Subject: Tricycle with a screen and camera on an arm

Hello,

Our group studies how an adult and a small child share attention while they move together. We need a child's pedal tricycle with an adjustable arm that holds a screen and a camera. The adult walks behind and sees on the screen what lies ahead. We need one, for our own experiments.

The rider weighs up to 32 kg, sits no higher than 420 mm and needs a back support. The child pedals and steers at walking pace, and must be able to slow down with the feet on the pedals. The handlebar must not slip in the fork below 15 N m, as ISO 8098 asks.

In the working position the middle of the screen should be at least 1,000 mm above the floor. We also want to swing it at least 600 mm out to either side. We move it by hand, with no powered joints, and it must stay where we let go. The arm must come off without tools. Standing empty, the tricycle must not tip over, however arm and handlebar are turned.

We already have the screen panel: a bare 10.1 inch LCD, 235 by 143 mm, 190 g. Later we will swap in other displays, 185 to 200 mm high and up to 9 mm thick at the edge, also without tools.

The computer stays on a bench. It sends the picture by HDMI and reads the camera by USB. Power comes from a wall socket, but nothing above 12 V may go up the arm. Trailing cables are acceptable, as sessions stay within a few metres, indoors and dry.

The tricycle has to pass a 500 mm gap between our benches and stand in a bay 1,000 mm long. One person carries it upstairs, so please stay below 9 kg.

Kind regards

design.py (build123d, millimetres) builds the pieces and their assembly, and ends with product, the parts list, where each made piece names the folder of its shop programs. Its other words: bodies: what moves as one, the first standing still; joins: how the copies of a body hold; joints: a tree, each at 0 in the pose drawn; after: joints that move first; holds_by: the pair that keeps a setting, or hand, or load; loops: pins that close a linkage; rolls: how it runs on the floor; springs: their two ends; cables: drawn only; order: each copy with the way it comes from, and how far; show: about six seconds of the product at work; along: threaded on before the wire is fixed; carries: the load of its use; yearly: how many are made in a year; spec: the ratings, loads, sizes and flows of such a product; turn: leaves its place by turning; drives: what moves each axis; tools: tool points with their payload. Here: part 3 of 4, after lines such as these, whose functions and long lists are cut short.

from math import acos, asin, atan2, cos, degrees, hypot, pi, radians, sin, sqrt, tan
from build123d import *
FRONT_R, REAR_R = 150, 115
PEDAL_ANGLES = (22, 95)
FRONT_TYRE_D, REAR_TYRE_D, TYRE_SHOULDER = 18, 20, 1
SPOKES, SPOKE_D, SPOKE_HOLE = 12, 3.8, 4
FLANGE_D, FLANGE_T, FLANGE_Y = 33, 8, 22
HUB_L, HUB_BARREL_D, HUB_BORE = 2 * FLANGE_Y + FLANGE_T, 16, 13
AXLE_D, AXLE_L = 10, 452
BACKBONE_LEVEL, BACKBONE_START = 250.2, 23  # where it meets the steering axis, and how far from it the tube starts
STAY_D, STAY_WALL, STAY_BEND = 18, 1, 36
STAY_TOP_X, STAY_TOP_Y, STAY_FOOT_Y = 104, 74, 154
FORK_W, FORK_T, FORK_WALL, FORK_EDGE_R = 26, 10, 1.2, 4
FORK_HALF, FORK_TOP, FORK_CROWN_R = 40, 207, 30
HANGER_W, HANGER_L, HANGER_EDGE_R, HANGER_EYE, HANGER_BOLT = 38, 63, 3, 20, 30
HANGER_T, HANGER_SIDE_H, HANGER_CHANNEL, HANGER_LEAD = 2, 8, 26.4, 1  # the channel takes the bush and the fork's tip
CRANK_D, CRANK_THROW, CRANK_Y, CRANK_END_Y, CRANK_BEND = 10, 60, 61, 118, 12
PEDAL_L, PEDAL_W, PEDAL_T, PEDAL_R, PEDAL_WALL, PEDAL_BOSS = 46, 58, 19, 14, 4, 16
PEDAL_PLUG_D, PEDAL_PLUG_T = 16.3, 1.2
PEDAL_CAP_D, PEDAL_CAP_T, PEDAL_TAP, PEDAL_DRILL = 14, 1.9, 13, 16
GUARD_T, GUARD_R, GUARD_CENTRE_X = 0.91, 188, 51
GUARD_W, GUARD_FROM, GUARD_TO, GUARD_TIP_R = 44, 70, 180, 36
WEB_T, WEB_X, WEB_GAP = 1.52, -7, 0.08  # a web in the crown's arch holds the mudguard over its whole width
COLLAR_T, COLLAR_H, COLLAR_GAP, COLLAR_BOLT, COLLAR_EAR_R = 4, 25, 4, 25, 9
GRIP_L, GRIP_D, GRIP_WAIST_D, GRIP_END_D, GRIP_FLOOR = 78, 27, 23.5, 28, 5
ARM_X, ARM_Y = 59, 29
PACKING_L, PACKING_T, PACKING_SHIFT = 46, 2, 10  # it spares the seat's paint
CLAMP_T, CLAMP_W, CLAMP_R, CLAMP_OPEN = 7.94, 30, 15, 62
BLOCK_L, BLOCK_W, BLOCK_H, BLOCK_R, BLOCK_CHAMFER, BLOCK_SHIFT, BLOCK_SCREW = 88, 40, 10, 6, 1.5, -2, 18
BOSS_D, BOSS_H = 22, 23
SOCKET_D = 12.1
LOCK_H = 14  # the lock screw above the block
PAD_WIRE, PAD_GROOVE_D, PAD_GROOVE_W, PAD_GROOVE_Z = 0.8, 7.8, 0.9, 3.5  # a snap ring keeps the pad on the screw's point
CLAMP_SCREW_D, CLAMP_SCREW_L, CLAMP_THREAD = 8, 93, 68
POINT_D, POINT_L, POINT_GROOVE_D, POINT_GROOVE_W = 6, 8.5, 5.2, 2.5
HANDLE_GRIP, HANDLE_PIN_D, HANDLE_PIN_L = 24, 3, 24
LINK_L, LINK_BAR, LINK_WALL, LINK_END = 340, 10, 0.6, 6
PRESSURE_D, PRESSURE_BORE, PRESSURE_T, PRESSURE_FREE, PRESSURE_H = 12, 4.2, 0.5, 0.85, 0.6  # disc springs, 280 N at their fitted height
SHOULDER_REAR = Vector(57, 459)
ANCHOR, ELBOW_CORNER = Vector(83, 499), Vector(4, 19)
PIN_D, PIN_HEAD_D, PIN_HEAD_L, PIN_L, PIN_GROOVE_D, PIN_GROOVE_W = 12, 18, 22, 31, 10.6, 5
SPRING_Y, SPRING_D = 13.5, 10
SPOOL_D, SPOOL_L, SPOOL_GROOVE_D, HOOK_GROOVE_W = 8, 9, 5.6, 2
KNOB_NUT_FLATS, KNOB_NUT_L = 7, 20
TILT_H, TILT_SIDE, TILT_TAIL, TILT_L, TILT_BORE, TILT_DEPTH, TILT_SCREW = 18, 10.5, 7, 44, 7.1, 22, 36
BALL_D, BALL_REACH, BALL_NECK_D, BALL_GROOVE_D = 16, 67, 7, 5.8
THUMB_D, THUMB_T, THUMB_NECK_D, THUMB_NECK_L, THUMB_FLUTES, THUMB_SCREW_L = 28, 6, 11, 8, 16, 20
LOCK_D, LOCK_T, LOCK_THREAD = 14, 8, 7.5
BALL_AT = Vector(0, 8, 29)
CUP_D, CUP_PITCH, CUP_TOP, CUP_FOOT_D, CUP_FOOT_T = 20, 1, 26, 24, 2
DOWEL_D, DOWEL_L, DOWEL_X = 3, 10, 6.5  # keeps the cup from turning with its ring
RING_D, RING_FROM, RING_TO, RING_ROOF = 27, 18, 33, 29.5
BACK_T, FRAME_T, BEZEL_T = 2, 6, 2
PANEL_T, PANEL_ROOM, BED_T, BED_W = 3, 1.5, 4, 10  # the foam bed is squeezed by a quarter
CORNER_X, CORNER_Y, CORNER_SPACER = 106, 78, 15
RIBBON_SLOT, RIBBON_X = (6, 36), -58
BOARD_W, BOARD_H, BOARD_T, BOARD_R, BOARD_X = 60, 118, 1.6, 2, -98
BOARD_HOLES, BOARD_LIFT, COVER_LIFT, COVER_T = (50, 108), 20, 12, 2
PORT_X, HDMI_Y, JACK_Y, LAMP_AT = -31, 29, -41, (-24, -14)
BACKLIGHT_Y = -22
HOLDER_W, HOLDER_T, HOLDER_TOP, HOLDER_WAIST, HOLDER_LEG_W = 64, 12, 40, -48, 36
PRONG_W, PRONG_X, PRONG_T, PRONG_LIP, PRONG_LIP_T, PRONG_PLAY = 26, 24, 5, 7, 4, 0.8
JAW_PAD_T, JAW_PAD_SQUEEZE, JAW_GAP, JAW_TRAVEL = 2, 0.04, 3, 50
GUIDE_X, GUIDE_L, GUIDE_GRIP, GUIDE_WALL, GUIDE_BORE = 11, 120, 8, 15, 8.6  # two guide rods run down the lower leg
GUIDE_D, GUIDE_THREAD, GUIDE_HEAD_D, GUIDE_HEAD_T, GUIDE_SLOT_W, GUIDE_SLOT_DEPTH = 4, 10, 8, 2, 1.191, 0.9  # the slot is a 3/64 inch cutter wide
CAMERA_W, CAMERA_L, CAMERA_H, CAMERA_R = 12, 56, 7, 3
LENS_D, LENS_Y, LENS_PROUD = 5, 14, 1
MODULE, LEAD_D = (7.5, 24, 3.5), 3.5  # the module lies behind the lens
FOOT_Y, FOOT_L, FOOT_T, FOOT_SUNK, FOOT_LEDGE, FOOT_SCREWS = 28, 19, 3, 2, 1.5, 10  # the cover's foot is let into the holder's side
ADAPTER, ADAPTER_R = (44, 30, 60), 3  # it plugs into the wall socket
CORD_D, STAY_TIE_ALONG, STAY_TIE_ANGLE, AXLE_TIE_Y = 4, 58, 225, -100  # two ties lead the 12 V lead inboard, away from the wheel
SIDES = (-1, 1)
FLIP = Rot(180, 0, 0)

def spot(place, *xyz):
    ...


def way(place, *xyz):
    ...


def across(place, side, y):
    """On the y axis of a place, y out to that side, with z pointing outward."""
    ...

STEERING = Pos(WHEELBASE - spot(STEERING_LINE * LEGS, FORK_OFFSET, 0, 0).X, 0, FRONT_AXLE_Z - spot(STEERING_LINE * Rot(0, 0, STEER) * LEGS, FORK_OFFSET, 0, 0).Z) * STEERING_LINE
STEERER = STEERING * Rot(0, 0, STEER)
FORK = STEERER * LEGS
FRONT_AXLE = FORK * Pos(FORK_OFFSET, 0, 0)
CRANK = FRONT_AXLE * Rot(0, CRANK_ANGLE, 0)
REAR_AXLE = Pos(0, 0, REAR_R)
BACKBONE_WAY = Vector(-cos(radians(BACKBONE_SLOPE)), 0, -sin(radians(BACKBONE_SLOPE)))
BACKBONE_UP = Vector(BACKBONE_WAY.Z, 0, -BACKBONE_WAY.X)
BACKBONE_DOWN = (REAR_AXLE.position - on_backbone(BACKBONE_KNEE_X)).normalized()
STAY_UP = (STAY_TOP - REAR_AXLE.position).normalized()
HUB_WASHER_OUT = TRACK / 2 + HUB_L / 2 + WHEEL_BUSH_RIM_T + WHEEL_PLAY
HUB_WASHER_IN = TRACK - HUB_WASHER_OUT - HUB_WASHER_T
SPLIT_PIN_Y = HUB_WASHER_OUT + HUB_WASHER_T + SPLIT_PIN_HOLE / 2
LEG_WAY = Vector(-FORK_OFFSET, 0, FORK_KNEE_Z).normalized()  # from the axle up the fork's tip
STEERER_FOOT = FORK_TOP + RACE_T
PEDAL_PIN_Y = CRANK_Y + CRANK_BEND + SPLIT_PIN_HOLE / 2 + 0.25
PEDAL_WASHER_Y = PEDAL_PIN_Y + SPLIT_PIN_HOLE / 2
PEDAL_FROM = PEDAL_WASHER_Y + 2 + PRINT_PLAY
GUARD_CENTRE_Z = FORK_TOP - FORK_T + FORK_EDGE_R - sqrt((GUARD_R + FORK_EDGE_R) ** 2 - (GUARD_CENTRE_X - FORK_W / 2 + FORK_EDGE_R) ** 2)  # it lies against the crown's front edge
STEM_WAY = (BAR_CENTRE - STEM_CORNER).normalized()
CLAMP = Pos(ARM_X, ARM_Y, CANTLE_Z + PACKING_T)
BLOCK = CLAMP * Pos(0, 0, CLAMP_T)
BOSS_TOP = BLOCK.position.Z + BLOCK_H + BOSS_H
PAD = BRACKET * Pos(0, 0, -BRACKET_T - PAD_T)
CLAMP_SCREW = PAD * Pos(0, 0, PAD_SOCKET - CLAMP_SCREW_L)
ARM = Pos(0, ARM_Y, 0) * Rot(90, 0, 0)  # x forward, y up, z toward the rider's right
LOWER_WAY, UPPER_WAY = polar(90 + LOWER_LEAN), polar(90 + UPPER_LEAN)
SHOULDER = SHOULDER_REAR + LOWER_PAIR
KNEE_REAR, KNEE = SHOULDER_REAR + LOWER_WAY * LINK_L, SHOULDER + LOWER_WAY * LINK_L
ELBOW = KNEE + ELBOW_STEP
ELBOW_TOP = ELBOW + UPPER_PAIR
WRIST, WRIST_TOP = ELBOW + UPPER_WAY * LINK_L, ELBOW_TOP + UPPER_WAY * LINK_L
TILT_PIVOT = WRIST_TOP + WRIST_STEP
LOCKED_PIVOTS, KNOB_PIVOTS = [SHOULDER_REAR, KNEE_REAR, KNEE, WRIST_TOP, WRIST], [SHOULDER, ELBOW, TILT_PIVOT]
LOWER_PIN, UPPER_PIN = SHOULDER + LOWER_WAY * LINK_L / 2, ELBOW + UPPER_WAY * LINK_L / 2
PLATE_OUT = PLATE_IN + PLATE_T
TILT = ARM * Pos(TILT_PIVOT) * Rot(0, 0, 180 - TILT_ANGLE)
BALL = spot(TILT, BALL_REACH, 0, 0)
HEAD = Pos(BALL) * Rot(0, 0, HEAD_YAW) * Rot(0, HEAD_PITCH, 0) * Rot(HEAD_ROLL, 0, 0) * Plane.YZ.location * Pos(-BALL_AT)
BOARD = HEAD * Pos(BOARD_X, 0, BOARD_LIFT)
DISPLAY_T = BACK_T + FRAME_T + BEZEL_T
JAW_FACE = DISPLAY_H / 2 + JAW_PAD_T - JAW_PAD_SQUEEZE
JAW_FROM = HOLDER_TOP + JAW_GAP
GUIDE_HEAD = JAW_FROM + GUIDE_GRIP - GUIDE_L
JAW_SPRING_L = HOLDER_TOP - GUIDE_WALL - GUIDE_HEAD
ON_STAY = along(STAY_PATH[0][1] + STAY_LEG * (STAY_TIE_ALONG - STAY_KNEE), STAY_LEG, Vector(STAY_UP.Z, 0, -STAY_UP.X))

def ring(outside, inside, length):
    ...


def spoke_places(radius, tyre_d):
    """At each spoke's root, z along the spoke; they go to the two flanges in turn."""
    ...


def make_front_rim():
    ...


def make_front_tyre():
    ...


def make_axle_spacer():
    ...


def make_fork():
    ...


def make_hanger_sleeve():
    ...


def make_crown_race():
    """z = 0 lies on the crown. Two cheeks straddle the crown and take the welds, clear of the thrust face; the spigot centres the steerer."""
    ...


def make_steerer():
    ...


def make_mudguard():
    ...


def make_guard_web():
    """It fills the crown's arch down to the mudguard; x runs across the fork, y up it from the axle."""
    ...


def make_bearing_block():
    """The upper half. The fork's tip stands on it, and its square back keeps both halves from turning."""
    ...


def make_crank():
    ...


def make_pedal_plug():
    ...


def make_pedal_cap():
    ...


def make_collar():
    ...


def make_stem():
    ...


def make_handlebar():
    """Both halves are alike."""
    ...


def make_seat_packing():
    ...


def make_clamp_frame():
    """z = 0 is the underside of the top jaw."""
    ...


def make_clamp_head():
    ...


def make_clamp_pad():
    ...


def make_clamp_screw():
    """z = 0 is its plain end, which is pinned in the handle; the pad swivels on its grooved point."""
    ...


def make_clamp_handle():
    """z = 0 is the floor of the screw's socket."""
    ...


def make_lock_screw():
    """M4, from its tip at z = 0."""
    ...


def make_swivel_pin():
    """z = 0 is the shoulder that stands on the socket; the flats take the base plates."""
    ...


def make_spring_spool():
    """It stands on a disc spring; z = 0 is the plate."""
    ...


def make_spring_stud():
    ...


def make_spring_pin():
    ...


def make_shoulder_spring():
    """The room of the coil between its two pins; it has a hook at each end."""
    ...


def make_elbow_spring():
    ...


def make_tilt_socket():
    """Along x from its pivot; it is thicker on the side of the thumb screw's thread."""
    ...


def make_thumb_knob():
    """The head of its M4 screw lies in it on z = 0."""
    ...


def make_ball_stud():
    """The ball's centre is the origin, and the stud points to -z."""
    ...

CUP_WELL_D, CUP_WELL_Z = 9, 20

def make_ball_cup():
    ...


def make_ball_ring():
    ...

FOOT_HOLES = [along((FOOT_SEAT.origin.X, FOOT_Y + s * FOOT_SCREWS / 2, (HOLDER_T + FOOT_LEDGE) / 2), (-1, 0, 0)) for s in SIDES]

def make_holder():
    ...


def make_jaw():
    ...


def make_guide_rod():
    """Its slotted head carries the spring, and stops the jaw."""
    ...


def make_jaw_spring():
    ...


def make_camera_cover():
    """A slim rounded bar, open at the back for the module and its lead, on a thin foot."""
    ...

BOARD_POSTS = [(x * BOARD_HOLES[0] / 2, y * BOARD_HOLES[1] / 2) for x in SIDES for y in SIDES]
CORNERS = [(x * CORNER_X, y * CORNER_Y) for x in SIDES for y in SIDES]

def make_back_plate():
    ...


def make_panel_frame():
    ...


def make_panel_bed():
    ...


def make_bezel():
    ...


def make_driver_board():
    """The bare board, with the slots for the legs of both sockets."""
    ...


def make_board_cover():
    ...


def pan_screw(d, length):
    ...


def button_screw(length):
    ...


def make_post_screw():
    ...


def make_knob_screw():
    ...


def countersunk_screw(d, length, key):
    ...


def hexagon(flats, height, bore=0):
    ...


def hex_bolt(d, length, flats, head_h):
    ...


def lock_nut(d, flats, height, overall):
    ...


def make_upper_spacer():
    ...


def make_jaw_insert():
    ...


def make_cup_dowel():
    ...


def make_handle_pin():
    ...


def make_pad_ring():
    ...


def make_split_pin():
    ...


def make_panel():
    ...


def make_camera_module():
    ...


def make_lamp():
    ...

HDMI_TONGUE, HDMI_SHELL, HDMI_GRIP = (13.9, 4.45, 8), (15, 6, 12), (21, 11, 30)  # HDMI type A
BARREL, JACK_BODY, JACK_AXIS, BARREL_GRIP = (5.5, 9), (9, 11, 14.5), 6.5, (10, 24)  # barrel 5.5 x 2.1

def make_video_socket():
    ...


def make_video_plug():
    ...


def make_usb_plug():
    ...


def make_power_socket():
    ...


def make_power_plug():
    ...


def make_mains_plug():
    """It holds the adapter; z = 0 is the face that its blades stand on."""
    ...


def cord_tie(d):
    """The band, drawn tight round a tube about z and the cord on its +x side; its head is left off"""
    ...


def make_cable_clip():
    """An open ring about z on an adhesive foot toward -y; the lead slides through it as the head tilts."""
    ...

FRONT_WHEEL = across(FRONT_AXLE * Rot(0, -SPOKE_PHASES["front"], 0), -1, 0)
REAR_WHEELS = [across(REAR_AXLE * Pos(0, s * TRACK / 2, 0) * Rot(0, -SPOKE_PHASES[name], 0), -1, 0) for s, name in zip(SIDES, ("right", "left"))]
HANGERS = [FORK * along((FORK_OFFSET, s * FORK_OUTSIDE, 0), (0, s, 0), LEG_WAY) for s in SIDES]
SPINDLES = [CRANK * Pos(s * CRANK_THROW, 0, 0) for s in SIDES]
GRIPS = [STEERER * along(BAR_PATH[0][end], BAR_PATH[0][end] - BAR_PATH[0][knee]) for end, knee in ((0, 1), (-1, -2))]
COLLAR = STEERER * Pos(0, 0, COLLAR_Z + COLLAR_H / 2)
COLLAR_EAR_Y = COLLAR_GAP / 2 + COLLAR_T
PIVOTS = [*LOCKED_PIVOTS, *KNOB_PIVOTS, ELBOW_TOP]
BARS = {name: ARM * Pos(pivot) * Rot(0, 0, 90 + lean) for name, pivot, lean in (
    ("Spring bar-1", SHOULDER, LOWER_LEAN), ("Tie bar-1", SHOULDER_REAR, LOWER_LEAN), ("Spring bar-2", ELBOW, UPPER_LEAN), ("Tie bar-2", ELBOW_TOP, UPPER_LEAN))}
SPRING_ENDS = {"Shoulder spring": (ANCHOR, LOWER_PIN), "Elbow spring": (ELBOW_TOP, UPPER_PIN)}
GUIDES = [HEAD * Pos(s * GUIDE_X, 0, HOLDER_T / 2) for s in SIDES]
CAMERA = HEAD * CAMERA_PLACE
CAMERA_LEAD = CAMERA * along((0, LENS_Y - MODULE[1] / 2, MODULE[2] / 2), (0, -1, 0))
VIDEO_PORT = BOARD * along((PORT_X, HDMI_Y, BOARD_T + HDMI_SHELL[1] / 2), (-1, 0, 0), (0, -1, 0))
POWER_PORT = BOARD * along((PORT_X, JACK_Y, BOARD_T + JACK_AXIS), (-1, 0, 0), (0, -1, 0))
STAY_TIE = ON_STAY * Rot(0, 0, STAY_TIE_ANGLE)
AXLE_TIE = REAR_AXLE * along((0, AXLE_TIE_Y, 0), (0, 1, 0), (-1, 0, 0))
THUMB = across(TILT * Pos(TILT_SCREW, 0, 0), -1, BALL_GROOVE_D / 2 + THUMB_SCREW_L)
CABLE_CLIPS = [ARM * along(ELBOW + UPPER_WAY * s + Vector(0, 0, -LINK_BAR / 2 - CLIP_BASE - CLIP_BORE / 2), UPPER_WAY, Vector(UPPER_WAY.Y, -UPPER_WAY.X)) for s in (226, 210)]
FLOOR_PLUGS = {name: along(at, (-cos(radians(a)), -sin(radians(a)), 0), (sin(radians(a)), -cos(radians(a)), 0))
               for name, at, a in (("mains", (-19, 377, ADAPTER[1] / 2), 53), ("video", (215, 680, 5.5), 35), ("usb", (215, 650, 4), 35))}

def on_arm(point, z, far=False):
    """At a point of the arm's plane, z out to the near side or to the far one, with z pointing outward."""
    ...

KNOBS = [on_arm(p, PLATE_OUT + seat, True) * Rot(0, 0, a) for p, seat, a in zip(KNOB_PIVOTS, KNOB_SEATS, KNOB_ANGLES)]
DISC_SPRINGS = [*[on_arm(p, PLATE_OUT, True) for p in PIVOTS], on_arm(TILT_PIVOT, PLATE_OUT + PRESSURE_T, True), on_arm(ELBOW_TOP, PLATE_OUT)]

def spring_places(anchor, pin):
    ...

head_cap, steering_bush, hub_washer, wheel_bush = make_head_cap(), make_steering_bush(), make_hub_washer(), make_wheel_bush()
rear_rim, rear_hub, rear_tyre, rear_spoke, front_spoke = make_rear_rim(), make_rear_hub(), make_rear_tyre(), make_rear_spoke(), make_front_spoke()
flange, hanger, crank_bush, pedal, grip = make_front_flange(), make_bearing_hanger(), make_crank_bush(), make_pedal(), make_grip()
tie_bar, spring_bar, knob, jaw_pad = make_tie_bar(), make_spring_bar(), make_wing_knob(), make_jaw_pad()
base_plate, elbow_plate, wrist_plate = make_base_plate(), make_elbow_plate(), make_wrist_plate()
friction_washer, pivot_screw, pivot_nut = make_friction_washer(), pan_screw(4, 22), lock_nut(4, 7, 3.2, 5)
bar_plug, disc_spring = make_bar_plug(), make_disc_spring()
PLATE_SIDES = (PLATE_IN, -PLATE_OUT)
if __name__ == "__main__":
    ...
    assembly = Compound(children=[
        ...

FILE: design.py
        *[across(REAR_AXLE, s, STAY_FOOT_Y + STAY_WALL) * make_axle_spacer() for s in SIDES],  # Axle spacer
        *[across(REAR_AXLE, s, y) * hub_washer for y in (HUB_WASHER_IN, HUB_WASHER_OUT) for s in SIDES],  # Hub washer
        *[REAR_AXLE * Pos(0, s * SPLIT_PIN_Y, 0) * make_split_pin() for s in SIDES],  # Split pin
        *[wheel * rear_hub for wheel in REAR_WHEELS],  # Rear hub
        *[wheel * rear_rim for wheel in REAR_WHEELS],  # Rear rim
        *[wheel * rear_tyre for wheel in REAR_WHEELS],  # Rear tyre
        *[wheel * place * rear_spoke for wheel in REAR_WHEELS for place in spoke_places(REAR_R, REAR_TYRE_D)],  # Rear spoke
        *[wheel * turn * Pos(0, 0, HUB_L / 2) * wheel_bush for wheel in REAR_WHEELS for turn in (Pos(), FLIP)],  # Wheel bush
        FORK * make_fork(),  # Fork-1
        STEERER * Pos(0, 0, STEERER_FOOT) * make_steerer(),  # Steerer-1
        STEERER * Pos(0, 0, FORK_TOP) * make_crown_race(),  # Crown race-1
        FORK * Pos(GUARD_CENTRE_X, 0, GUARD_CENTRE_Z) * Rot(0, 90 - (GUARD_FROM + GUARD_TO) / 2, 0) * make_mudguard(),  # Mudguard-1
        FORK * Plane.YZ.offset(WEB_X - WEB_T).location * make_guard_web(),  # Guard web-1
        *[place * hanger for place in HANGERS],  # Bearing hanger
        *[place * Pos(HANGER_BOLT, 0, 0) * FLIP * make_hanger_sleeve() for place in HANGERS],  # Hanger sleeve
        *[place * Pos(HANGER_BOLT, 0, HANGER_T) * button_screw(20) for place in HANGERS],  # Hanger screw
        *[place * Pos(HANGER_BOLT, 0, -FORK_T) * FLIP * lock_nut(5, 8, 4.7, 6.2) for place in HANGERS],  # Lock nut M5
        *[place * crank_bush for place in HANGERS],  # Crank bush
        *[place * make_bearing_block() for place in HANGERS],  # Bearing block
        COLLAR * make_collar(),  # Collar-1
        across(COLLAR * Pos(-COLLAR_BOLT, 0, 0), -1, COLLAR_EAR_Y) * hex_bolt(6, 20, 10, 4),  # Collar bolt-1
        across(COLLAR * Pos(-COLLAR_BOLT, 0, 0), 1, COLLAR_EAR_Y) * hexagon(10, 5.2, 6),  # Collar nut-1

        STEERER * make_stem(),  # Stem-1
        STEERER * make_handlebar(),  # Handlebar-1
        *[place * grip for place in GRIPS],  # Grip
        CRANK * make_crank(),  # Crank-1
        *[FRONT_WHEEL * turn * Pos(0, 0, FLANGE_Y) * flange for turn in (Pos(), Rot(0, 0, 360 / SPOKES) * FLIP)],  # Front flange
        FRONT_WHEEL * make_front_rim(),  # Front rim-1
        FRONT_WHEEL * make_front_tyre(),  # Front tyre-1
        *[FRONT_WHEEL * place * front_spoke for place in spoke_places(FRONT_R, FRONT_TYRE_D)],  # Front spoke
        *[spindle * Pos(0, s * PEDAL_PIN_Y, 0) * make_split_pin() for s, spindle in zip(SIDES, SPINDLES)],  # Split pin
        *[across(spindle, s, PEDAL_WASHER_Y) * ring(20, 10.5, 2) for s, spindle in zip(SIDES, SPINDLES)],  # Pedal washer
        *[across(spindle * Rot(0, a, 0), s, PEDAL_FROM) * pedal for s, spindle, a in zip(SIDES, SPINDLES, PEDAL_ANGLES)],  # Pedal
        *[across(spindle, s, CRANK_END_Y) * make_pedal_cap() for s, spindle in zip(SIDES, SPINDLES)],  # Pedal cap
        *[across(spindle, s, CRANK_END_Y + PEDAL_CAP_T) * button_screw(12) for s, spindle in zip(SIDES, SPINDLES)],  # Pedal screw
        *[across(spindle, s, PEDAL_FROM + PEDAL_L - PEDAL_PLUG_T) * make_pedal_plug() for s, spindle in zip(SIDES, SPINDLES)],  # Pedal plug
        CLAMP * Pos(PACKING_SHIFT, 0, -PACKING_T) * make_seat_packing(),  # Seat packing-1
        CLAMP * make_clamp_frame(),  # Clamp frame-1
        BLOCK * make_clamp_head(),  # Clamp head-1
        *[BLOCK * Pos(s * BLOCK_SCREW, 0, BLOCK_H) * countersunk_screw(5, 16, 3) for s in SIDES],  # Block screw
        PAD * make_clamp_pad(),  # Clamp pad-1
        PAD * Pos(0, 0, PAD_GROOVE_Z) * make_pad_ring(),  # Pad ring-1
        CLAMP_SCREW * make_clamp_screw(),  # Clamp screw-1
        CLAMP_SCREW * make_clamp_handle(),  # Clamp handle-1
        CLAMP_SCREW * Pos(0, 0, HANDLE_GRIP / 2) * Rot(0, 90, 0) * make_handle_pin(),  # Handle pin-1
        across(BLOCK * Pos(0, 0, BLOCK_H + LOCK_H), 1, PIN_GROOVE_D / 2) * make_lock_screw(),  # Lock screw-1
        Pos(ARM_X, ARM_Y, BOSS_TOP) * make_swivel_pin(),  # Swivel pin-1
        *[on_arm(SHOULDER, z) * base_plate for z in PLATE_SIDES],  # Base plate
        *[on_arm(ELBOW, z) * elbow_plate for z in PLATE_SIDES],  # Elbow plate
        *[on_arm(WRIST, z) * wrist_plate for z in PLATE_SIDES],  # Wrist plate
        *[BARS[f"Spring bar-{n}"] * spring_bar for n in (1, 2)],  # Spring bar
        *[BARS[f"Tie bar-{n}"] * tie_bar for n in (1, 2)],  # Tie bar
        *[place * turn * bar_plug for place in BARS.values() for turn in (Pos(), Pos(LINK_L, 0, 0) * Rot(0, 0, 180))],  # Bar plug
        *[on_arm(p, LINK_BAR / 2, far) * friction_washer for far in (False, True) for p in PIVOTS],  # Friction washer
        *[on_arm(p, PLATE_OUT) * pivot_screw for p in LOCKED_PIVOTS],  # Pivot screw
        *[place * disc_spring for place in DISC_SPRINGS],  # Disc spring
        *[on_arm(p, PLATE_OUT + PRESSURE_H, True) * pivot_nut for p in LOCKED_PIVOTS],  # Pivot nut
        *[on_arm(p, PLATE_OUT) * make_knob_screw() for p in KNOB_PIVOTS],  # Knob screw
        *[place * knob for place in KNOBS],  # Wing knob
        *[place * hexagon(KNOB_NUT_FLATS, KNOB_NUT_L, 4) for place in KNOBS],  # Knob nut
        on_arm(ELBOW_TOP, PLATE_OUT + SPOOL_L) * pan_screw(4, 40),  # Spool screw-1
        on_arm(ELBOW_TOP, PLATE_OUT + SPOOL_L, True) * pivot_nut,  # Pivot nut-6
        *[on_arm(ELBOW_TOP, PLATE_OUT, far) * make_spring_spool() for far in (False, True)],  # Spring spool
        *[on_arm(ANCHOR, PLATE_OUT, far) * make_spring_stud() for far in (False, True)],  # Spring stud
        *[on_arm(p, 0) * make_spring_pin() for p in (LOWER_PIN, UPPER_PIN)],  # Spring pin
        *[place * make_shoulder_spring() for place in spring_places(ANCHOR, LOWER_PIN)],  # Shoulder spring
        *[place * make_elbow_spring() for place in spring_places(ELBOW_TOP, UPPER_PIN)],  # Elbow spring
        *[place * make_cable_clip() for place in CABLE_CLIPS],  # Cable clip
        TILT * make_tilt_socket(),  # Tilt socket-1
        THUMB * hex_bolt(4, THUMB_SCREW_L, KNOB_NUT_FLATS, 2.8),  # Thumb screw-1
        THUMB * make_thumb_knob(),  # Thumb knob-1
        TILT * Pos(BALL_REACH, 0, 0) * Rot(0, 90, 0) * make_ball_stud(),  # Ball stud-1
        HEAD * Pos(0, BALL_AT.Y, 0) * Rot(0, 0, 90) * make_ball_cup(),  # Ball cup-1
        HEAD * Pos(0, BALL_AT.Y, 0) * make_ball_ring(),  # Ball ring-1
        HEAD * Pos(0, BALL_AT.Y + DOWEL_X, HOLDER_T - DOWEL_L / 2) * make_cup_dowel(),  # Cup dowel-1
        HEAD * Pos(0, BALL_AT.Y, 4) * FLIP * pan_screw(5, 16),  # Cup screw-1
        HEAD * make_holder(),  # Holder-1
        HEAD * make_jaw(),  # Jaw-1
        *[across(HEAD * Pos(s * PRONG_X, 0, -DISPLAY_T / 2), edge, JAW_FACE - JAW_PAD_T) * jaw_pad for edge in SIDES for s in SIDES],  # Jaw pad
        *[across(guide, 1, JAW_FROM) * FLIP * make_jaw_insert() for guide in GUIDES],  # Jaw insert
        *[across(guide, 1, GUIDE_HEAD) * FLIP * make_guide_rod() for guide in GUIDES],  # Guide rod
        *[across(guide, 1, GUIDE_HEAD) * make_jaw_spring() for guide in GUIDES],  # Jaw spring
        CAMERA * Pos(0, LENS_Y, 0) * make_camera_module(),  # Camera module-1
        CAMERA * make_camera_cover(),  # Camera cover-1
        *[HEAD * place * Pos(0, 0, FOOT_T) * pan_screw(2.9, 9.5) for place in FOOT_HOLES],  # Camera screw
        HEAD * Pos(0, 0, -BACK_T) * make_back_plate(),  # Back plate-1
        HEAD * Pos(0, 0, -BACK_T - FRAME_T) * make_panel_frame(),  # Panel frame-1
        HEAD * Pos(0, 0, -BACK_T - BED_T) * make_panel_bed(),  # Panel bed-1
        HEAD * Pos(0, 0, -BACK_T - FRAME_T) * make_panel(),  # Panel-1
        HEAD * Pos(0, 0, -DISPLAY_T) * make_bezel(),  # Bezel-1
        *[HEAD * Pos(x, y, -DISPLAY_T) * FLIP * pan_screw(3, 16) for x, y in CORNERS],  # Corner screw
        *[HEAD * Pos(x, y, 0) * hexagon(5, CORNER_SPACER, 3) for x, y in CORNERS],  # Corner spacer
        *[HEAD * Pos(BOARD_X + x, y, -BACK_T) * FLIP * make_post_screw() for x, y in BOARD_POSTS],  # Post screw
        *[HEAD * Pos(BOARD_X + x, y, 0) * hexagon(5, BOARD_LIFT, 3) for x, y in BOARD_POSTS],  # Lower spacer
        BOARD * make_driver_board(),  # Driver board-1
        *[BOARD * Pos(x, y, BOARD_T) * make_upper_spacer() for x, y in BOARD_POSTS],  # Upper spacer
        BOARD * Pos(0, 0, BOARD_T + COVER_LIFT) * make_board_cover(),  # Board cover-1
        *[BOARD * Pos(x, y, BOARD_T + COVER_LIFT + COVER_T) * pan_screw(3, 6) for x, y in BOARD_POSTS],  # Cover screw
        BOARD * Pos(*LAMP_AT, BOARD_T) * make_lamp(),  # Lamp-1
        VIDEO_PORT * make_video_socket(),  # Video socket-1
        VIDEO_PORT * make_video_plug(),  # Video plug-1
        POWER_PORT * make_power_socket(),  # Power socket-1
        POWER_PORT * make_power_plug(),  # Power plug-1
        STAY_TIE * cord_tie(STAY_D),  # Stay tie-1
        AXLE_TIE * cord_tie(AXLE_D),  # Axle tie-1
        FLOOR_PLUGS["mains"] * make_mains_plug(),  # Mains plug-1
        FLOOR_PLUGS["video"] * make_video_plug(),  # Video plug-2
        FLOOR_PLUGS["usb"] * make_usb_plug(),  # USB plug-1
    ])

# ---------------------------------------------------------------- product
RED, WHITE, BLACK = "#5c1c19 paint", "white paint", "black paint"
BEIGE, DARK = "#b3a077 plastic", "black plastic"
STEEL, STRONG, SHEET, TURNING = "mild steel S235", "structural steel S355", "steel DC01", "free-cutting steel 11SMnPb30"
ALLOY, ACETAL = "aluminium 6061-T6", "acetal (POM)"


def thread(male, d, pitch, start, end):
    return {"male": male, "d": d, "pitch": pitch, "from": list(start), "to": list(end)}


def made(material, finish, *names, **more):
    return {name: {"folder": name.lower().replace(" ", "_"), "material": material, "finish": finish, **more} for name in names}


def unit(name, material, finish, grams, **more):
    return {"bought": name, "material": material, "finish": finish, "grams": grams, **more}


def copies(name, *numbers):
    return [f"{name}-{n}" for n in numbers]


def every(name, count):
    return copies(name, *range(1, count + 1))


def put(names, heading=None, travel=40, **more):
    """One step of the order: what goes in, and the way it comes from."""
    return {"put": [names] if isinstance(names, str) else names, **({"from": list(heading), "travel": travel} if heading is not None else {}), **more}


def hinge(name, on, moves, at, axis, **more):
    return {"name": name, "type": "hinge", "on": on, "moves": moves, "at": at, "axis": axis, **more}


def arm_point(point, z=0):
    return spot(ARM, point.X, point.Y, z)


def at_pivot(pivot):
    """What draws one pivot of the arm tight, each side in its order of fitting: what comes from the near side, and what from the far one."""
    k = PIVOTS.index(pivot) + 1
    n = k - len(LOCKED_PIVOTS)
    if pivot in LOCKED_PIVOTS:
        return [f"Pivot screw-{k}"], [f"Disc spring-{k}", f"Pivot nut-{k}"]
    if pivot in KNOB_PIVOTS:
        return [f"Knob screw-{n}"], [f"Disc spring-{k}", *(["Disc spring-10"] if pivot == TILT_PIVOT else []), f"Knob nut-{n}", f"Wing knob-{n}"]
    return ["Disc spring-11", "Spring spool-1", "Spool screw-1"], [f"Disc spring-{k}", "Spring spool-2", "Pivot nut-6"]


def fastenings(*pivots):
    return [name for pivot in pivots for side in at_pivot(pivot) for name in side]


def screws_in(*pivots):
    return [put(name, RIGHT, 50) for pivot in pivots for name in at_pivot(pivot)[0]]


def nuts_on(*pivots):
    return [put(name, LEFT) for pivot in pivots for name in at_pivot(pivot)[1]]


def washers(*pivots):
    """The friction washers at these pivots, near and far in turn."""
    return [f"Friction washer-{PIVOTS.index(pivot) + 1 + far}" for pivot in pivots for far in (0, len(PIVOTS))]


def plugs(bar):
    k = 2 * list(BARS).index(bar)
    return copies("Bar plug", k + 1, k + 2)


def glued_on(bar):
    return [*plugs(bar), *washers(*BAR_PIVOTS[bar])]


def lining(*pivots):
    return [put(washers(*pivots)[::2], RIGHT), put(washers(*pivots)[1::2], LEFT)]


def bar_steps(bar, heading, *more):
    """A bar gets its pin, plugs and washers on the bench, and then comes in as one."""
    ends = [put(name, way(BARS[bar], s, 0, 0), 20) for name, s in zip(plugs(bar), SIDES)]
    return [{"group": bar, "steps": [put(bar), *more, *ends, *lining(*BAR_PIVOTS[bar])]}, put(f"@{bar}", heading, 80)]


def bracket_steps(name, pivots, *links):
    """The near plate comes with its screws, which locate it, the next links and the far plate."""
    return [{"group": name, "steps": [put(f"{name}-1"), *screws_in(*pivots)]}, put(f"@{name}", RIGHT), *links, put(f"{name}-2", LEFT), *nuts_on(*pivots)]


def rear_spokes(wheel):
    return copies("Rear spoke", *range((wheel - 1) * SPOKES + 1, wheel * SPOKES + 1))


def rear_wheel(wheel):
    return [f"Rear hub-{wheel}", f"Rear rim-{wheel}", f"Rear tyre-{wheel}", *rear_spokes(wheel), *copies("Wheel bush", 2 * wheel - 1, 2 * wheel)]


def lacing(names, wheel, radius, tyre_d):
    return [put(name, way(wheel * place, 0, 0, 1), radius) for name, place in zip(names, spoke_places(radius, tyre_d))]


def rear_wheel_steps(wheel):
    place = REAR_WHEELS[wheel - 1]
    spokes = lacing(rear_spokes(wheel), place, REAR_R, REAR_TYRE_D)
    return [put(f"Rear rim-{wheel}"), spokes[0], put(f"Rear hub-{wheel}", -Vector(spokes[0]["from"]), 10), *spokes[1:], put(f"Rear tyre-{wheel}", RIGHT),
            put(f"Wheel bush-{2 * wheel - 1}", RIGHT), put(f"Wheel bush-{2 * wheel}", LEFT)]


def lead(body, *points):
    """A hanging stretch of cable; at each point it heads from the one before to the one after."""
    points = [Vector(p) for p in points]
    return [[body, p, (after - before).normalized()] for before, p, after in zip(points, points[1:], points[2:])]


def end(body, place, z, sense=1):
    return [body, spot(place, 0, 0, z), way(place, 0, 0, sense)]


LEFT, RIGHT, ABOVE, BELOW, BEHIND = Vector(0, 1, 0), Vector(0, -1, 0), Vector(0, 0, 1), Vector(0, 0, -1), Vector(-1, 0, 0)
STEER_UP, FORK_UP, FORK_LEFT, LEG_UP = way(STEERER, 0, 0, 1), way(FORK, 0, 0, 1), way(FORK, 0, 1, 0), way(FORK, LEG_WAY)
HEAD_SIDE, HEAD_UP, HEAD_BACK, STUD_WAY = way(HEAD, 1, 0, 0), way(HEAD, 0, 1, 0), way(HEAD, 0, 0, 1), way(TILT, 1, 0, 0)
FRONT_SPOKES = every("Front spoke", SPOKES)
BAR_PIVOTS = dict(zip(BARS, ((SHOULDER, KNEE), (SHOULDER_REAR, KNEE_REAR), (ELBOW, WRIST), (ELBOW_TOP, WRIST_TOP))))
BASE_PIVOTS, ELBOW_PIVOTS, WRIST_PIVOTS = [SHOULDER_REAR, SHOULDER], [KNEE_REAR, KNEE, ELBOW_TOP, ELBOW], [WRIST, WRIST_TOP, TILT_PIVOT]
DISPLAY = ["Back plate-1", "Panel frame-1", "Panel bed-1", "Panel-1", "Bezel-1", "Driver board-1", "Board cover-1", "Lamp-1", "Video socket-1", "Video plug-1", "Power socket-1", "Power plug-1",
           *[c for name in ("Corner screw", "Corner spacer", "Post screw", "Lower spacer", "Upper spacer", "Cover screw") for c in every(name, 4)]]

product = {
    "name": "Tricycle with camera arm",
    "yearly": 1,
    "pieces": {
        **made(STEEL, RED, "Backbone", "Head tube", "Head cap", "Rear stay", "Hoop", "Hoop stay", "Cross tube", "Seat bracket", "Ballast", "Axle spacer", "Fork", "Steerer", "Crown race"),
        **made(ALLOY, RED, "Bearing hanger"),
        **made(STRONG, RED, "Rear axle", "Collar"),
        **made(STRONG, RED, "Crank", threads=[thread(False, 5, 0.8, (s * CRANK_THROW, s * CRANK_END_Y, 0), (s * CRANK_THROW, s * (CRANK_END_Y - PEDAL_TAP), 0)) for s in SIDES]),
        **made(STEEL, RED, "Seat pan"),  # it bears 600 N before it yields, and with its bracket three times the 8 N m of the stretched arm
        **made(STEEL, RED, "Mudguard"),  # it bears 20 N sideways on its tail
        **made(SHEET, RED, "Guard web", "Tail cap", "Hoop cap"),
        **made(STEEL, WHITE, "Rear hub", "Rear spoke", "Front flange", "Front spoke", "Stem", "Handlebar"),
        **made(SHEET, WHITE, "Rear rim", "Front rim"),
        **made("rubber NR", "black rubber", "Seat packing", "Jaw pad"),
        **made("foam", "black rubber", "Panel bed"),
        **made("phenolic laminate", DARK, "Friction washer"),
        **made(ACETAL, DARK, "Steering bush", "Wheel bush", "Crank bush", "Bearing block"),
        **made("ABS", DARK, "Back plate"),
        **made("PA12", BEIGE, "Pedal", "Pedal plug", "Grip"),
        **made("PA12", DARK, "Clamp handle", "Wing knob", "Thumb knob", "Bar plug", "Holder", "Jaw", "Camera cover"),
        **made(SHEET, "blackened steel", "Hub washer"),
        **made(STEEL, "blackened steel", "Nose sleeve", "Hanger sleeve"),
        **made(SHEET, "zinc steel", "Pedal cap"),
        **made(TURNING, "zinc steel", "Clamp pad", "Spring spool"),
        **made(TURNING, "blackened steel", "Ball stud"),
        **made(STRONG, BLACK, "Swivel pin"),
        **made(STEEL, BLACK, "Spring stud", "Spring pin", "Spring bar", "Tie bar"),
        **made(SHEET, BLACK, "Base plate", "Elbow plate", "Wrist plate"),
        **made(STRONG, BLACK, "Clamp frame", threads=[*[thread(False, 5, 0.8, (s * BLOCK_SCREW, 0, CLAMP_T), (s * BLOCK_SCREW, 0, 0)) for s in SIDES], thread(False, 8, 1.25, (0, 0, -CLAMP_OPEN), (0, 0, -CLAMP_OPEN - CLAMP_T))]),
        **made(ALLOY, BLACK, "Clamp head", threads=[thread(False, 4, 0.7, (0, BOSS_D / 2, BLOCK_H + LOCK_H), (0, SOCKET_D / 2, BLOCK_H + LOCK_H))]),
        **made(ALLOY, BLACK, "Tilt socket", threads=[thread(False, 4, 0.7, (TILT_SCREW, -TILT_SIDE, 0), (TILT_SCREW, -TILT_BORE / 2, 0))]),
        **made(STEEL, "blackened steel", "Clamp screw", threads=[thread(True, CLAMP_SCREW_D, 1.25, (0, 0, CLAMP_SCREW_L - POINT_L), (0, 0, CLAMP_SCREW_L - CLAMP_THREAD))]),
        **made(STEEL, "blackened steel", "Guide rod", threads=[thread(True, GUIDE_D, 0.7, (0, 0, -GUIDE_L), (0, 0, GUIDE_THREAD - GUIDE_L))]),
        **made(TURNING, "blackened steel", "Lock screw", threads=[thread(True, 4, 0.7, (0, 0, 0), (0, 0, LOCK_THREAD))]),
        **made(ALLOY, BLACK, "Ball cup", threads=[thread(True, CUP_D, CUP_PITCH, (0, 0, CUP_TOP), (0, 0, RING_FROM - 1)), thread(False, 5, 0.8, (0, 0, HOLDER_T), (0, 0, CUP_WELL_Z))]),
        **made(ACETAL, DARK, "Ball ring", threads=[thread(False, CUP_D, CUP_PITCH, (0, 0, RING_FROM), (0, 0, CUP_TOP + 1))]),
        **made("spring steel", "blackened steel", "Shoulder spring", "Elbow spring", "Jaw spring"),
        **made("acrylic", DARK, "Panel frame", "Bezel", "Board cover"),
        **made("FR4", DARK, "Driver board"),
        "Front tyre": unit("solid tricycle tyre 12 inch, 300 x 18", "rubber", "black rubber", 265),
        "Rear tyre": unit("solid tricycle tyre 9 inch, 230 x 20", "rubber", "black rubber", 235),
        "Nose screw": {"bought": "ISO7380 M5x40", "finish": RED},
        "Hanger screw": {"bought": "ISO7380 M5x20", "finish": RED},
        "Lock nut M5": {"bought": "ISO7040 M5", "finish": RED},
        "Collar bolt": {"bought": "ISO4017 M6x20", "finish": RED},
        "Collar nut": {"bought": "ISO4032 M6", "finish": RED},
        "Pedal washer": {"bought": "ISO7089 M10"},
        "Pedal screw": {"bought": "ISO7380 M5x12", "finish": "zinc steel"},
        "Split pin": unit("split pin ISO 1234 2.5 x 14", "mild steel", "blackened steel", 0.6),
        "Block screw": {"bought": "ISO10642 M5x16", "finish": "blackened steel"},
        "Handle pin": unit("slotted spring pin ISO 8752 3 x 24", "spring steel", "blackened steel", 0.8),
        "Pad ring": unit("round wire snap ring 5.2 x 0.8", "spring steel", "blackened steel", 0.07, flexible=True),
        "Pivot screw": {"bought": "ISO7045 M4x22"},
        "Knob screw": unit("cup square bolt M4 x 25, short neck", "steel", "zinc steel", 3, threads=[thread(True, 4, 0.7, (0, 0, -25), (0, 0, -10))]),
        "Disc spring": unit("disc spring 12 x 4.2 x 0.5, 0.85 high", "spring steel", "blackened steel", 0.4, flexible=True),
        "Thumb screw": {"bought": f"ISO4017 M4x{THUMB_SCREW_L}", "finish": "blackened steel"},
        "Spool screw": {"bought": "ISO7045 M4x40"},
        "Pivot nut": {"bought": "ISO10511 M4"},
        "Knob nut": unit("hexagon coupling nut M4 x 20", "steel", "blackened steel", 4.9, threads=[thread(False, 4, 0.7, (0, 0, 0), (0, 0, KNOB_NUT_L))]),
        "Cup dowel": {"bought": "ISO2338 3x10"},
        "Cup screw": {"bought": "ISO7045 M5x16"},
        "Jaw insert": {"bought": "INSERT M4x8"},
        "Camera screw": {"bought": "TAPPING 2.9x9.5", "finish": "blackened steel"},
        "Corner screw": {"bought": "ISO7045 M3x16"},
        "Post screw": {"bought": "ISO7380 M3x8"},
        "Cover screw": {"bought": "ISO7045 M3x6"},
        "Corner spacer": unit("hexagon spacer M3 x 15, tapped through", "brass", "brass", 1.9, threads=[thread(False, 3, 0.5, (0, 0, 0), (0, 0, CORNER_SPACER))]),
        "Lower spacer": unit("hexagon spacer M3 x 20, tapped through", "brass", "brass", 2.5, threads=[thread(False, 3, 0.5, (0, 0, 0), (0, 0, BOARD_LIFT))]),
        "Upper spacer": unit("hexagon spacer M3 x 12, male and female", "brass", "brass", 2.1, threads=[thread(True, 3, 0.5, (0, 0, 0), (0, 0, -6)), thread(False, 3, 0.5, (0, 0, COVER_LIFT), (0, 0, COVER_LIFT - 7))]),
        "Panel": unit("LCD panel 10.1 inch 1024 x 600, 24-bit RGB on a 50-way tail, with LED backlight 9.6 V 0.2 A", "glass", "#1b2430 plastic", 190),
        "Camera module": unit("USB camera module 5 V 0.2 A with lens", "plastic", "#c4cad0 plastic", 4),
        "Lamp": unit("red LED, 3 mm", "plastic", "#ff2a1a plastic", 0.1),
        "Video socket": unit("HDMI type A board socket", "steel", "zinc steel", 1.5),
        "Video plug": unit("HDMI type A plug of a moulded cable", "PVC", DARK, 10),
        "Power socket": unit("barrel socket 5.5 x 2.1 for boards, 5 A", "plastic", DARK, 1.5),
        "Power plug": unit("barrel plug 5.5 x 2.1 of the adapter's lead", "PVC", DARK, 4),
        "Mains plug": unit("plug-in power adapter 100-240 V to 12 V 2 A 24 W, double insulated, fused, with a 5 m lead", "plastic", DARK, 120),
        "USB plug": unit("USB type A plug of the camera's lead", "PVC", DARK, 5),
        "Stay tie": unit("cable tie 3.6 x 140", "PA6", DARK, 0.6, flexible=True),
        "Axle tie": unit("cable tie 3.6 x 100", "PA6", DARK, 0.4, flexible=True),
        "Cable clip": unit("adhesive cable clip 4 mm", "PA6", DARK, 0.3, flexible=True),
    },
    "bodies": {
        "frame": ["Backbone-1"],
        "right wheel": rear_wheel(1),
        "left wheel": rear_wheel(2),
        "fork": ["Fork-1", "Steerer-1", "Crown race-1", "Mudguard-1", "Guard web-1", "Collar-1", "Collar bolt-1", "Collar nut-1", "Stem-1", "Handlebar-1", *every("Grip", 2),
                 *every("Bearing hanger", 2), *every("Hanger sleeve", 2), *every("Hanger screw", 2), *copies("Lock nut M5", 2, 3), *every("Crank bush", 2), *every("Bearing block", 2)],
        "front wheel": ["Crank-1", "Front rim-1", "Front tyre-1", *every("Front flange", 2), *FRONT_SPOKES, *copies("Split pin", 3, 4), *every("Pedal washer", 2), *every("Pedal cap", 2), *every("Pedal screw", 2)],
        "right pedal": ["Pedal-1", "Pedal plug-1"],
        "left pedal": ["Pedal-2", "Pedal plug-2"],
        "base": ["Swivel pin-1", *every("Base plate", 2), *every("Spring stud", 2), *fastenings(*BASE_PIVOTS), *every("Shoulder spring", 2)],
        "lower link": ["Spring bar-1", "Spring pin-1", *glued_on("Spring bar-1")],
        "lower tie": ["Tie bar-1", *glued_on("Tie bar-1")],
        "elbow bracket": [*every("Elbow plate", 2), *fastenings(*ELBOW_PIVOTS), *every("Elbow spring", 2)],
        "upper link": ["Spring bar-2", "Spring pin-2", *glued_on("Spring bar-2"), *every("Cable clip", 2)],
        "upper tie": ["Tie bar-2", *glued_on("Tie bar-2")],
        "wrist bracket": [*every("Wrist plate", 2), *fastenings(*WRIST_PIVOTS)],
        "tilt socket": ["Tilt socket-1", "Thumb screw-1", "Thumb knob-1", *washers(TILT_PIVOT)],
        "stud": ["Ball stud-1"],
        "head": ["Holder-1", "Ball cup-1", "Ball ring-1", "Cup dowel-1", "Cup screw-1", *copies("Jaw pad", 1, 2), *every("Jaw spring", 2), "Camera module-1", "Camera cover-1", *every("Camera screw", 2), *DISPLAY],
        "jaw": ["Jaw-1", *copies("Jaw pad", 3, 4), *every("Jaw insert", 2), *every("Guide rod", 2)],
    },
    "joins": [
        # TIG welds, before painting
        *[[a, b, "weld"] for a, b in (
            ("Backbone-1", "Head tube-1"), ("Tail cap-1", "Backbone-1"), ("Head cap-1", "Head tube-1"), ("Head cap-2", "Head tube-1"), ("Rear axle-1", "Backbone-1"), ("Rear axle-1", "Rear stay-1"),
            ("Seat pan-1", "Rear stay-1"), ("Seat pan-1", "Backbone-1"), ("Hoop-1", "Seat pan-1"), ("Hoop cap-1", "Hoop-1"), ("Hoop cap-2", "Hoop-1"),
            ("Cross tube-1", "Backbone-1"), ("Cross tube-1", "Hoop-1"), ("Cross tube-1", "Seat pan-1"), ("Hoop stay-1", "Hoop-1"), ("Hoop stay-1", "Seat pan-1"), ("Hoop stay-1", "Rear stay-1"),
            ("Seat bracket-1", "Rear stay-1"), ("Seat bracket-1", "Seat pan-1"), ("Ballast-1", "Rear axle-1"),
            ("Crown race-1", "Fork-1"), ("Guard web-1", "Fork-1"), ("Guard web-1", "Mudguard-1"), ("Mudguard-1", "Fork-1"), ("Handlebar-1", "Stem-1"),
            ("Front flange-1", "Crank-1"), ("Front flange-2", "Crank-1"),
            ("Base plate-1", "Swivel pin-1"), ("Base plate-2", "Swivel pin-1"), ("Spring stud-1", "Base plate-1"), ("Spring stud-2", "Base plate-2"))],
        *[[name, other, "weld"] for k, name in enumerate(FRONT_SPOKES) for other in ("Front rim-1", f"Front flange-{2 - k % 2}")],
        *[[name, f"{other}-{wheel}", "weld"] for wheel in (1, 2) for name in rear_spokes(wheel) for other in ("Rear rim", "Rear hub")],
        ["Steerer-1", "Crown race-1", "solder"],  # torch-brazed in the gap round the spigot, so that no bead stands on the thrust face
        *[[f"Spring pin-{n}", f"Spring bar-{n}", "solder"] for n in (1, 2)],  # torch-brazed in both walls
        # the tyres are stretched over their rims, and drawn as they then sit
        *[[f"{end} tyre-{n}", f"{end} rim-{n}", "press"] for end, n in (("Front", 1), ("Rear", 1), ("Rear", 2))],
        # the flange of each bush also lies captive behind a washer, the crown race or the collar
        *[[f"Steering bush-{n}", f"Head cap-{n}", "press"] for n in (1, 2)],
        *[[f"Wheel bush-{n}", f"Rear hub-{(n + 1) // 2}", "press"] for n in range(1, 5)],
        *[[f"Jaw insert-{n}", "Jaw-1", "press"] for n in (1, 2)],  # knurled, and melted in
        *[[f"Split pin-{n}", "Rear axle-1" if n < 3 else "Crank-1", "crimp"] for n in range(1, 5)],  # their legs are spread
        ["Handle pin-1", "Clamp screw-1", "press"],
        ["Pad ring-1", "Clamp screw-1", "snap"],
        ["Collar-1", "Steerer-1", "clamp"],  # with the next, 20 N m of grip; ISO 8098 asks 15
        ["Steerer-1", "Stem-1", "clamp"],
        *[[f"Grip-{n}", "Handlebar-1", "glue"] for n in (1, 2)],
        *[[f"Wing knob-{n}", f"Knob nut-{n}", "glue"] for n in (1, 2, 3)],
        ["Thumb knob-1", "Thumb screw-1", "glue"],
        *[[f"Pedal plug-{n}", f"Pedal-{n}", "glue"] for n in (1, 2)],
        # epoxy on bare metal, with a pin through the pivot while it sets; it fills the gap round each plug
        *[[name, bar, "glue"] for bar in BARS for name in glued_on(bar)],
        *[[name, "Tilt socket-1", "glue"] for name in washers(TILT_PIVOT)],
        ["Seat packing-1", "Clamp frame-1", "glue"],
        *[[f"Jaw pad-{n}", "Holder-1" if n < 3 else "Jaw-1", "glue"] for n in range(1, 5)],
        # adhesive tape
        ["Panel bed-1", "Panel-1", "glue"],
        ["Camera module-1", "Camera cover-1", "glue"],
        *[[f"Cable clip-{n}", "Spring bar-2", "glue"] for n in (1, 2)],
        ["Stay tie-1", "Rear stay-1", "tie"],
        ["Axle tie-1", "Rear axle-1", "tie"],
        *[[name, "Driver board-1", "solder"] for name in ("Lamp-1", "Video socket-1", "Power socket-1")],
        # the plugs are held by the springs of their sockets, and pull out by hand
        ["Video plug-1", "Video socket-1", "press"],
        ["Power plug-1", "Power socket-1", "press"],
        # The pedal, cup and block screws, the guide rods and the collar nut go in with removable thread lock.
    ],

    # Clamp screw, lock screw, thumb screw, ball ring and wing knobs are drawn tight and have no joints of their own
    # The tilt's two nested disc springs hold 1.5 N m against the head's 0.6.
    # Over the hoop the shoulder stops 3 degrees short of its rear end; swivelled clear of it, it has its whole range.
    # The swivel turns all round; with the cables plugged in, a quarter turn each way is used
    # Without a rider the centre of mass stays about 22 mm inside the wheels with the arm stretched out sideways, and 61 with the lower link upright.
    # The steering has no stop.
    "joints": [
        *[hinge(name, "frame", name, wheel.position, LEFT) for name, wheel in zip(("right wheel", "left wheel"), REAR_WHEELS)],
        hinge("steering", "frame", "fork", spot(STEERING, 0, 0, BACKBONE_LEVEL), STEER_UP, holds_by="hand"),
        hinge("front wheel", "fork", "front wheel", FRONT_AXLE.position, FORK_LEFT),
        *[hinge(name, "front wheel", name, spot(spindle, 0, s * (PEDAL_FROM + PEDAL_L / 2), 0), FORK_LEFT) for name, s, spindle in zip(("right pedal", "left pedal"), SIDES, SPINDLES)],
        hinge("swivel", "frame", "base", Vector(ARM_X, ARM_Y, BOSS_TOP - PIN_L / 2), ABOVE, holds_by=["Lock screw-1", "Swivel pin-1"]),
        hinge("shoulder", "base", "lower link", arm_point(SHOULDER), LEFT, range=[-8, 127], after={"swivel": -25}, holds_by=[washers(SHOULDER)[0], "Base plate-1"]),
        hinge("lower tie", "base", "lower tie", arm_point(SHOULDER_REAR), LEFT),
        hinge("lower link end", "lower link", "elbow bracket", arm_point(KNEE), LEFT),
        hinge("elbow", "elbow bracket", "upper link", arm_point(ELBOW), LEFT, range=[-10, 134], after={"tilt": 130, "swivel": -25}, holds_by=[washers(ELBOW)[0], "Elbow plate-1"]),
        hinge("upper tie", "elbow bracket", "upper tie", arm_point(ELBOW_TOP), LEFT),
        hinge("upper link end", "upper link", "wrist bracket", arm_point(WRIST), LEFT),
        hinge("tilt", "wrist bracket", "tilt socket", arm_point(TILT_PIVOT), LEFT, range=[-2, 180], holds_by=[washers(TILT_PIVOT)[0], "Wrist plate-1"]),
        hinge("holder swivel", "tilt socket", "stud", spot(TILT, TILT_SCREW, 0, 0), STUD_WAY, after={"tilt": 65}, holds_by=["Thumb screw-1", "Ball stud-1"]),
        {"name": "ball", "type": "ball", "on": "stud", "moves": "head", "at": BALL, "axis": -HEAD_BACK, "range": {"tilt": [-20, 20], "lean": [-20, 20], "turn": [-180, 180]},
         "after": {"tilt": 65}, "holds_by": ["Ball ring-1", "Ball stud-1"]},
        {"name": "jaw", "type": "slide", "on": "head", "moves": "jaw", "at": spot(HEAD, 0, HOLDER_TOP, HOLDER_T / 2), "axis": HEAD_UP, "range": [0, JAW_TRAVEL]},
    ],
    "loops": [
        {"between": ["lower tie", "elbow bracket"], "at": arm_point(KNEE_REAR), "axis": LEFT},
        {"between": ["upper tie", "wrist bracket"], "at": arm_point(WRIST_TOP), "axis": LEFT},
    ],
    "springs": [
        *[{"copy": f"{name}-{n}", "from": [fixed, arm_point(SPRING_ENDS[name][0], -s * SPRING_Y)], "to": [link, arm_point(SPRING_ENDS[name][1], -s * SPRING_Y)]}
          for name, fixed, link in (("Shoulder spring", "base", "lower link"), ("Elbow spring", "elbow bracket", "upper link")) for n, s in enumerate(SIDES, 1)],
        *[{"copy": f"Jaw spring-{n}", "from": ["jaw", spot(guide, 0, GUIDE_HEAD, 0)], "to": ["head", spot(guide, 0, GUIDE_HEAD + JAW_SPRING_L, 0)]} for n, guide in enumerate(GUIDES, 1)],
    ],
    "rolls": {"along": [1, 0, 0], "wheels": [["front wheel", "Front tyre-1"], ["right wheel", "Rear tyre-1"], ["left wheel", "Rear tyre-2"]], "driven_by": "front wheel"},
    "carries": [{"on": ["Seat pan-1"], "newtons": 320}],  # a rider of 32 kg
    "drives": [],  # every axis is moved by hand or foot
    "tools": [{"on": "Camera cover-1", "at": spot(CAMERA, 0, LENS_Y, CAMERA_H), "payload_kg": 0}],
    # No joint has a motor, brake or encoder. The switched wall socket is the stop.
    # Mains, 100 to 240 V: only in the double-insulated adapter at the wall socket, with its own fuse; the frame needs no earth.
    # 12 V, 2 A: adapter, barrel lead, fuse of the driver board; its constant-current stage gives the backlight 0.2 A by the red pair.
    # 3.3 V, 0.7 A: the board's step-down converter, for the video receiver, the red lamp and, by the flat cable, the panel.
    # 9.6 V, 35 mA, with 18 V, -6.2 V and 3.8 V: the board's step-up converter and charge pumps, for the panel's bias by the flat cable.
    # 5 V: from the computer, 0.2 A by the USB lead for the camera and 5 mA by the HDMI cable for the identification memory.
    "cables": [
        {"d": 7, "finish": "black rubber", "through": [
            end("head", VIDEO_PORT, HDMI_GRIP[2]),
            *lead("head", (-106, -160, 1195), (-105, -166, 1150), (-108, -160, 1080)),
            *lead("elbow bracket", (-105, -166, 1150), (-112, -146, 987), (-114, -76, 776), (-69, 74, 515)),
            *lead("frame", (-114, -76, 776), (-69, 74, 515), (31, 185, 340), (105, 330, 204), (142, 560, 45), (190, 662, 5)),
            end("frame", FLOOR_PLUGS["video"], HDMI_GRIP[2], -1)]},
        {"d": CORD_D, "finish": "black rubber", "through": [
            end("head", POWER_PORT, BARREL_GRIP[1]),
            *lead("head", (-115, -130, 1120), (-110, -141, 1075), (-112, -116, 920)),
            *lead("elbow bracket", (-110, -141, 1075), (-112, -116, 920), (-95, -105, 785), (-102, -112, 677), (-90, -118, 575)),
            *lead("frame", (-102, -112, 677), (-90, -118, 575), (-62, -125, 480), (-55, -150, 383), (70, -175, 340), (122, -146, 359), (137, -108, 344),
                  # the length that the stretched arm draws out lies under the seat, in a loose bight over the backbone
                  (160, -60, 342), (189, 0, 331), (190, 62, 318), (162, 90, 312), (142, 58, 313), (174, 0, 316), (137, -63, 344), (129, -88, 349), (106, -106, 344)),
            *[end("frame", ON_STAY * Pos(*at), 0, -1) for at in ((18, -26, 199), (-2, -20, 60))],  # down the outside of the stay
            end("frame", STAY_TIE * Pos((STAY_D + CORD_D) / 2, 0, 0), 0, -1),
            *lead("frame", (15, -168, 175), (-10, -151, 141), (-18, -128, 118)),
            end("frame", AXLE_TIE * Pos((AXLE_D + CORD_D) / 2, 0, 0), 0),
            *lead("frame", (-8, -100, 115), (-50, -20, 65), (-130, 120, 3), (-135, 215, 3), (-90, 285, 4), (-59, 324, 15)),
            end("frame", FLOOR_PLUGS["mains"], ADAPTER[2] + 6, -1)]},
        {"d": LEAD_D, "finish": "black rubber", "through": [
            *[end("head", CAMERA_LEAD, z) for z in (0, CAMERA_L / 2 + 5)],
            *lead("wrist bracket", (-113, -8, 1165), (-107, 3, 1112), (-104, 22, 1062), (-96, 39, 1020), (-74, 38, 992)),
            *[end("upper link", place, 0, -1) for place in CABLE_CLIPS],
            *lead("upper link", (-72, 37, 975), (-71, 53, 932), (-64, 56, 900), (-28, 70, 785)),
            *lead("elbow bracket", (-64, 56, 900), (-28, 70, 785), (4, 112, 620)),
            *lead("frame", (-28, 70, 785), (4, 112, 620), (16, 165, 519), (36, 200, 376), (108, 350, 175), (113, 450, 87), (138, 570, 20), (188, 632, 4)),
            end("frame", FLOOR_PLUGS["usb"], 32, -1)]},
        {"d": 0.4, "finish": "white plastic", "through": [  # flat cable to the panel
            ["head", spot(BOARD, BOARD_W / 2 - 3, 0, BOARD_T + 1), HEAD_SIDE], ["head", spot(HEAD, RIBBON_X, 0, 10), -HEAD_BACK], ["head", spot(HEAD, RIBBON_X, 0, -BACK_T), -HEAD_BACK]]},
        {"d": 2, "finish": "red plastic", "through": [  # backlight pair
            ["head", spot(BOARD, BOARD_W / 2 - 1, BACKLIGHT_Y, BOARD_T + 3), HEAD_SIDE], ["head", spot(HEAD, RIBBON_X, -13, 8), -HEAD_BACK], ["head", spot(HEAD, RIBBON_X, -12, -BACK_T), -HEAD_BACK]]},
    ],
    "order": [
        # frame
        put("Backbone-1"), put("Tail cap-1", BACKBONE_DOWN), put("Head tube-1", -BACKBONE_WAY), put("Head cap-1", -STEER_UP), put("Head cap-2", STEER_UP),
        put("Rear stay-1", STAY_UP), put("Rear axle-1", RIGHT, AXLE_L), put("Nose sleeve-1", BACKBONE_UP),
        put("Ballast-1", -BEHIND), put("Seat bracket-1", BEHIND), put("Cross tube-1", ABOVE), put("Seat pan-1", ABOVE),
        put("Hoop stay-1", BEHIND, 100), put("Hoop-1", ABOVE), put(every("Hoop cap", 2), BELOW, 10),
        put("Nose screw-1", BACKBONE_UP, 50), put("Lock nut M5-1", -BACKBONE_UP), put("Steering bush-1", -STEER_UP), put("Steering bush-2", STEER_UP),
        # rear wheels
        *[step for n, out in ((1, RIGHT), (2, LEFT)) for step in (
            put(f"Axle spacer-{n}", out, 80), put(f"Hub washer-{n}", out, 80), {"group": f"rear wheel {n}", "steps": rear_wheel_steps(n)}, put(f"@rear wheel {n}", out, 80),
            put(f"Hub washer-{n + 2}", out), put(f"Split pin-{n}", ABOVE, 20))],
        # fork, handlebar and front wheel
        {"group": "fork", "steps": [put("Fork-1"), put("Crown race-1", FORK_UP), put("Steerer-1", STEER_UP), put("Guard web-1", -FORK_UP, 220), put("Mudguard-1", -FORK_UP, 220)]},
        put("@fork", -STEER_UP, 140), put("Collar-1", STEER_UP),
        {"group": "handlebar", "steps": [put("Stem-1"), put("Handlebar-1", way(STEERER, STEM_WAY)), *[put(f"Grip-{n}", way(place, 0, 0, 1), GRIP_L + 5) for n, place in enumerate(GRIPS, 1)]]},
        put("@handlebar", STEER_UP, 80), put("Collar bolt-1", -FORK_LEFT), put("Collar nut-1", FORK_LEFT),
        {"group": "front wheel", "steps": [
            put("Crank-1"), *[put(name, along="Crank-1") for name in every("Front flange", 2)], put("Front rim-1", FORK_LEFT, 170),
            *lacing(FRONT_SPOKES, FRONT_WHEEL, FRONT_R, FRONT_TYRE_D), put("Front tyre-1", FORK_LEFT, 170),
            *[step for n in (1, 2) for step in (
                put(f"Bearing hanger-{n}", along="Crank-1"),
                put(f"Crank bush-{n}", LEG_UP, HANGER_L + 5, turn={"at": FRONT_AXLE.position, "axis": FORK_LEFT, "angle": 180}),
                put(f"Bearing block-{n}", LEG_UP, HANGER_L + 5))]]},
        put("Hanger sleeve-1", -FORK_LEFT, 15), put("Hanger sleeve-2", FORK_LEFT, 15), put("@front wheel", -LEG_UP, 200),
        *[step for n, out in ((1, -FORK_LEFT), (2, FORK_LEFT)) for step in (
            put(f"Lock nut M5-{n + 1}", way(FORK, 1, 0, 0), 180), put(f"Hanger screw-{n}", out, 25), put(f"Split pin-{n + 2}", way(CRANK, 0, 0, 1), 20),
            put(f"Pedal washer-{n}", out, 70), put(f"Pedal-{n}", out, 70), put(f"Pedal cap-{n}", out), put(f"Pedal screw-{n}", out), put(f"Pedal plug-{n}", out))],
        # clamp and ties
        {"group": "clamp", "steps": [put("Clamp frame-1"), put("Clamp head-1", ABOVE), put(every("Block screw", 2), ABOVE), put("Seat packing-1", BELOW, 10)]},
        put("@clamp", BEHIND, 90), {"group": "pad", "steps": [put("Clamp pad-1"), put("Pad ring-1", BELOW, 10)]}, put("@pad", path=[BELOW * 30, LEFT * 40]),
        {"group": "clamp screw", "steps": [put("Clamp handle-1"), put("Clamp screw-1", ABOVE), put("Handle pin-1", BEHIND)]},
        put("@clamp screw", BELOW, 70),
        put(["Stay tie-1", "Axle tie-1"], in_place="tied"),
        # arm
        {"group": "arm", "steps": [
            put("Swivel pin-1"), put("Base plate-1", RIGHT), put("Base plate-2", LEFT), put("Spring stud-1", RIGHT), put("Spring stud-2", LEFT),
            *bar_steps("Spring bar-1", way(ARM, *LOWER_WAY), put("Spring pin-1", RIGHT)), *bar_steps("Tie bar-1", way(ARM, *LOWER_WAY)), *screws_in(*BASE_PIVOTS), *nuts_on(*BASE_PIVOTS),
            *bracket_steps("Elbow plate", ELBOW_PIVOTS, *bar_steps("Spring bar-2", LEFT, put("Spring pin-2", RIGHT)), *bar_steps("Tie bar-2", LEFT)),
            *bracket_steps("Wrist plate", WRIST_PIVOTS, {"group": "socket", "steps": [put("Tilt socket-1"), *lining(TILT_PIVOT)]}, put("@socket", LEFT)),
            put(["Shoulder spring-1", "Elbow spring-1"], RIGHT), put(["Shoulder spring-2", "Elbow spring-2"], LEFT), put(every("Cable clip", 2), LEFT)]},
        put("@arm", ABOVE), put("Lock screw-1", LEFT, 15),
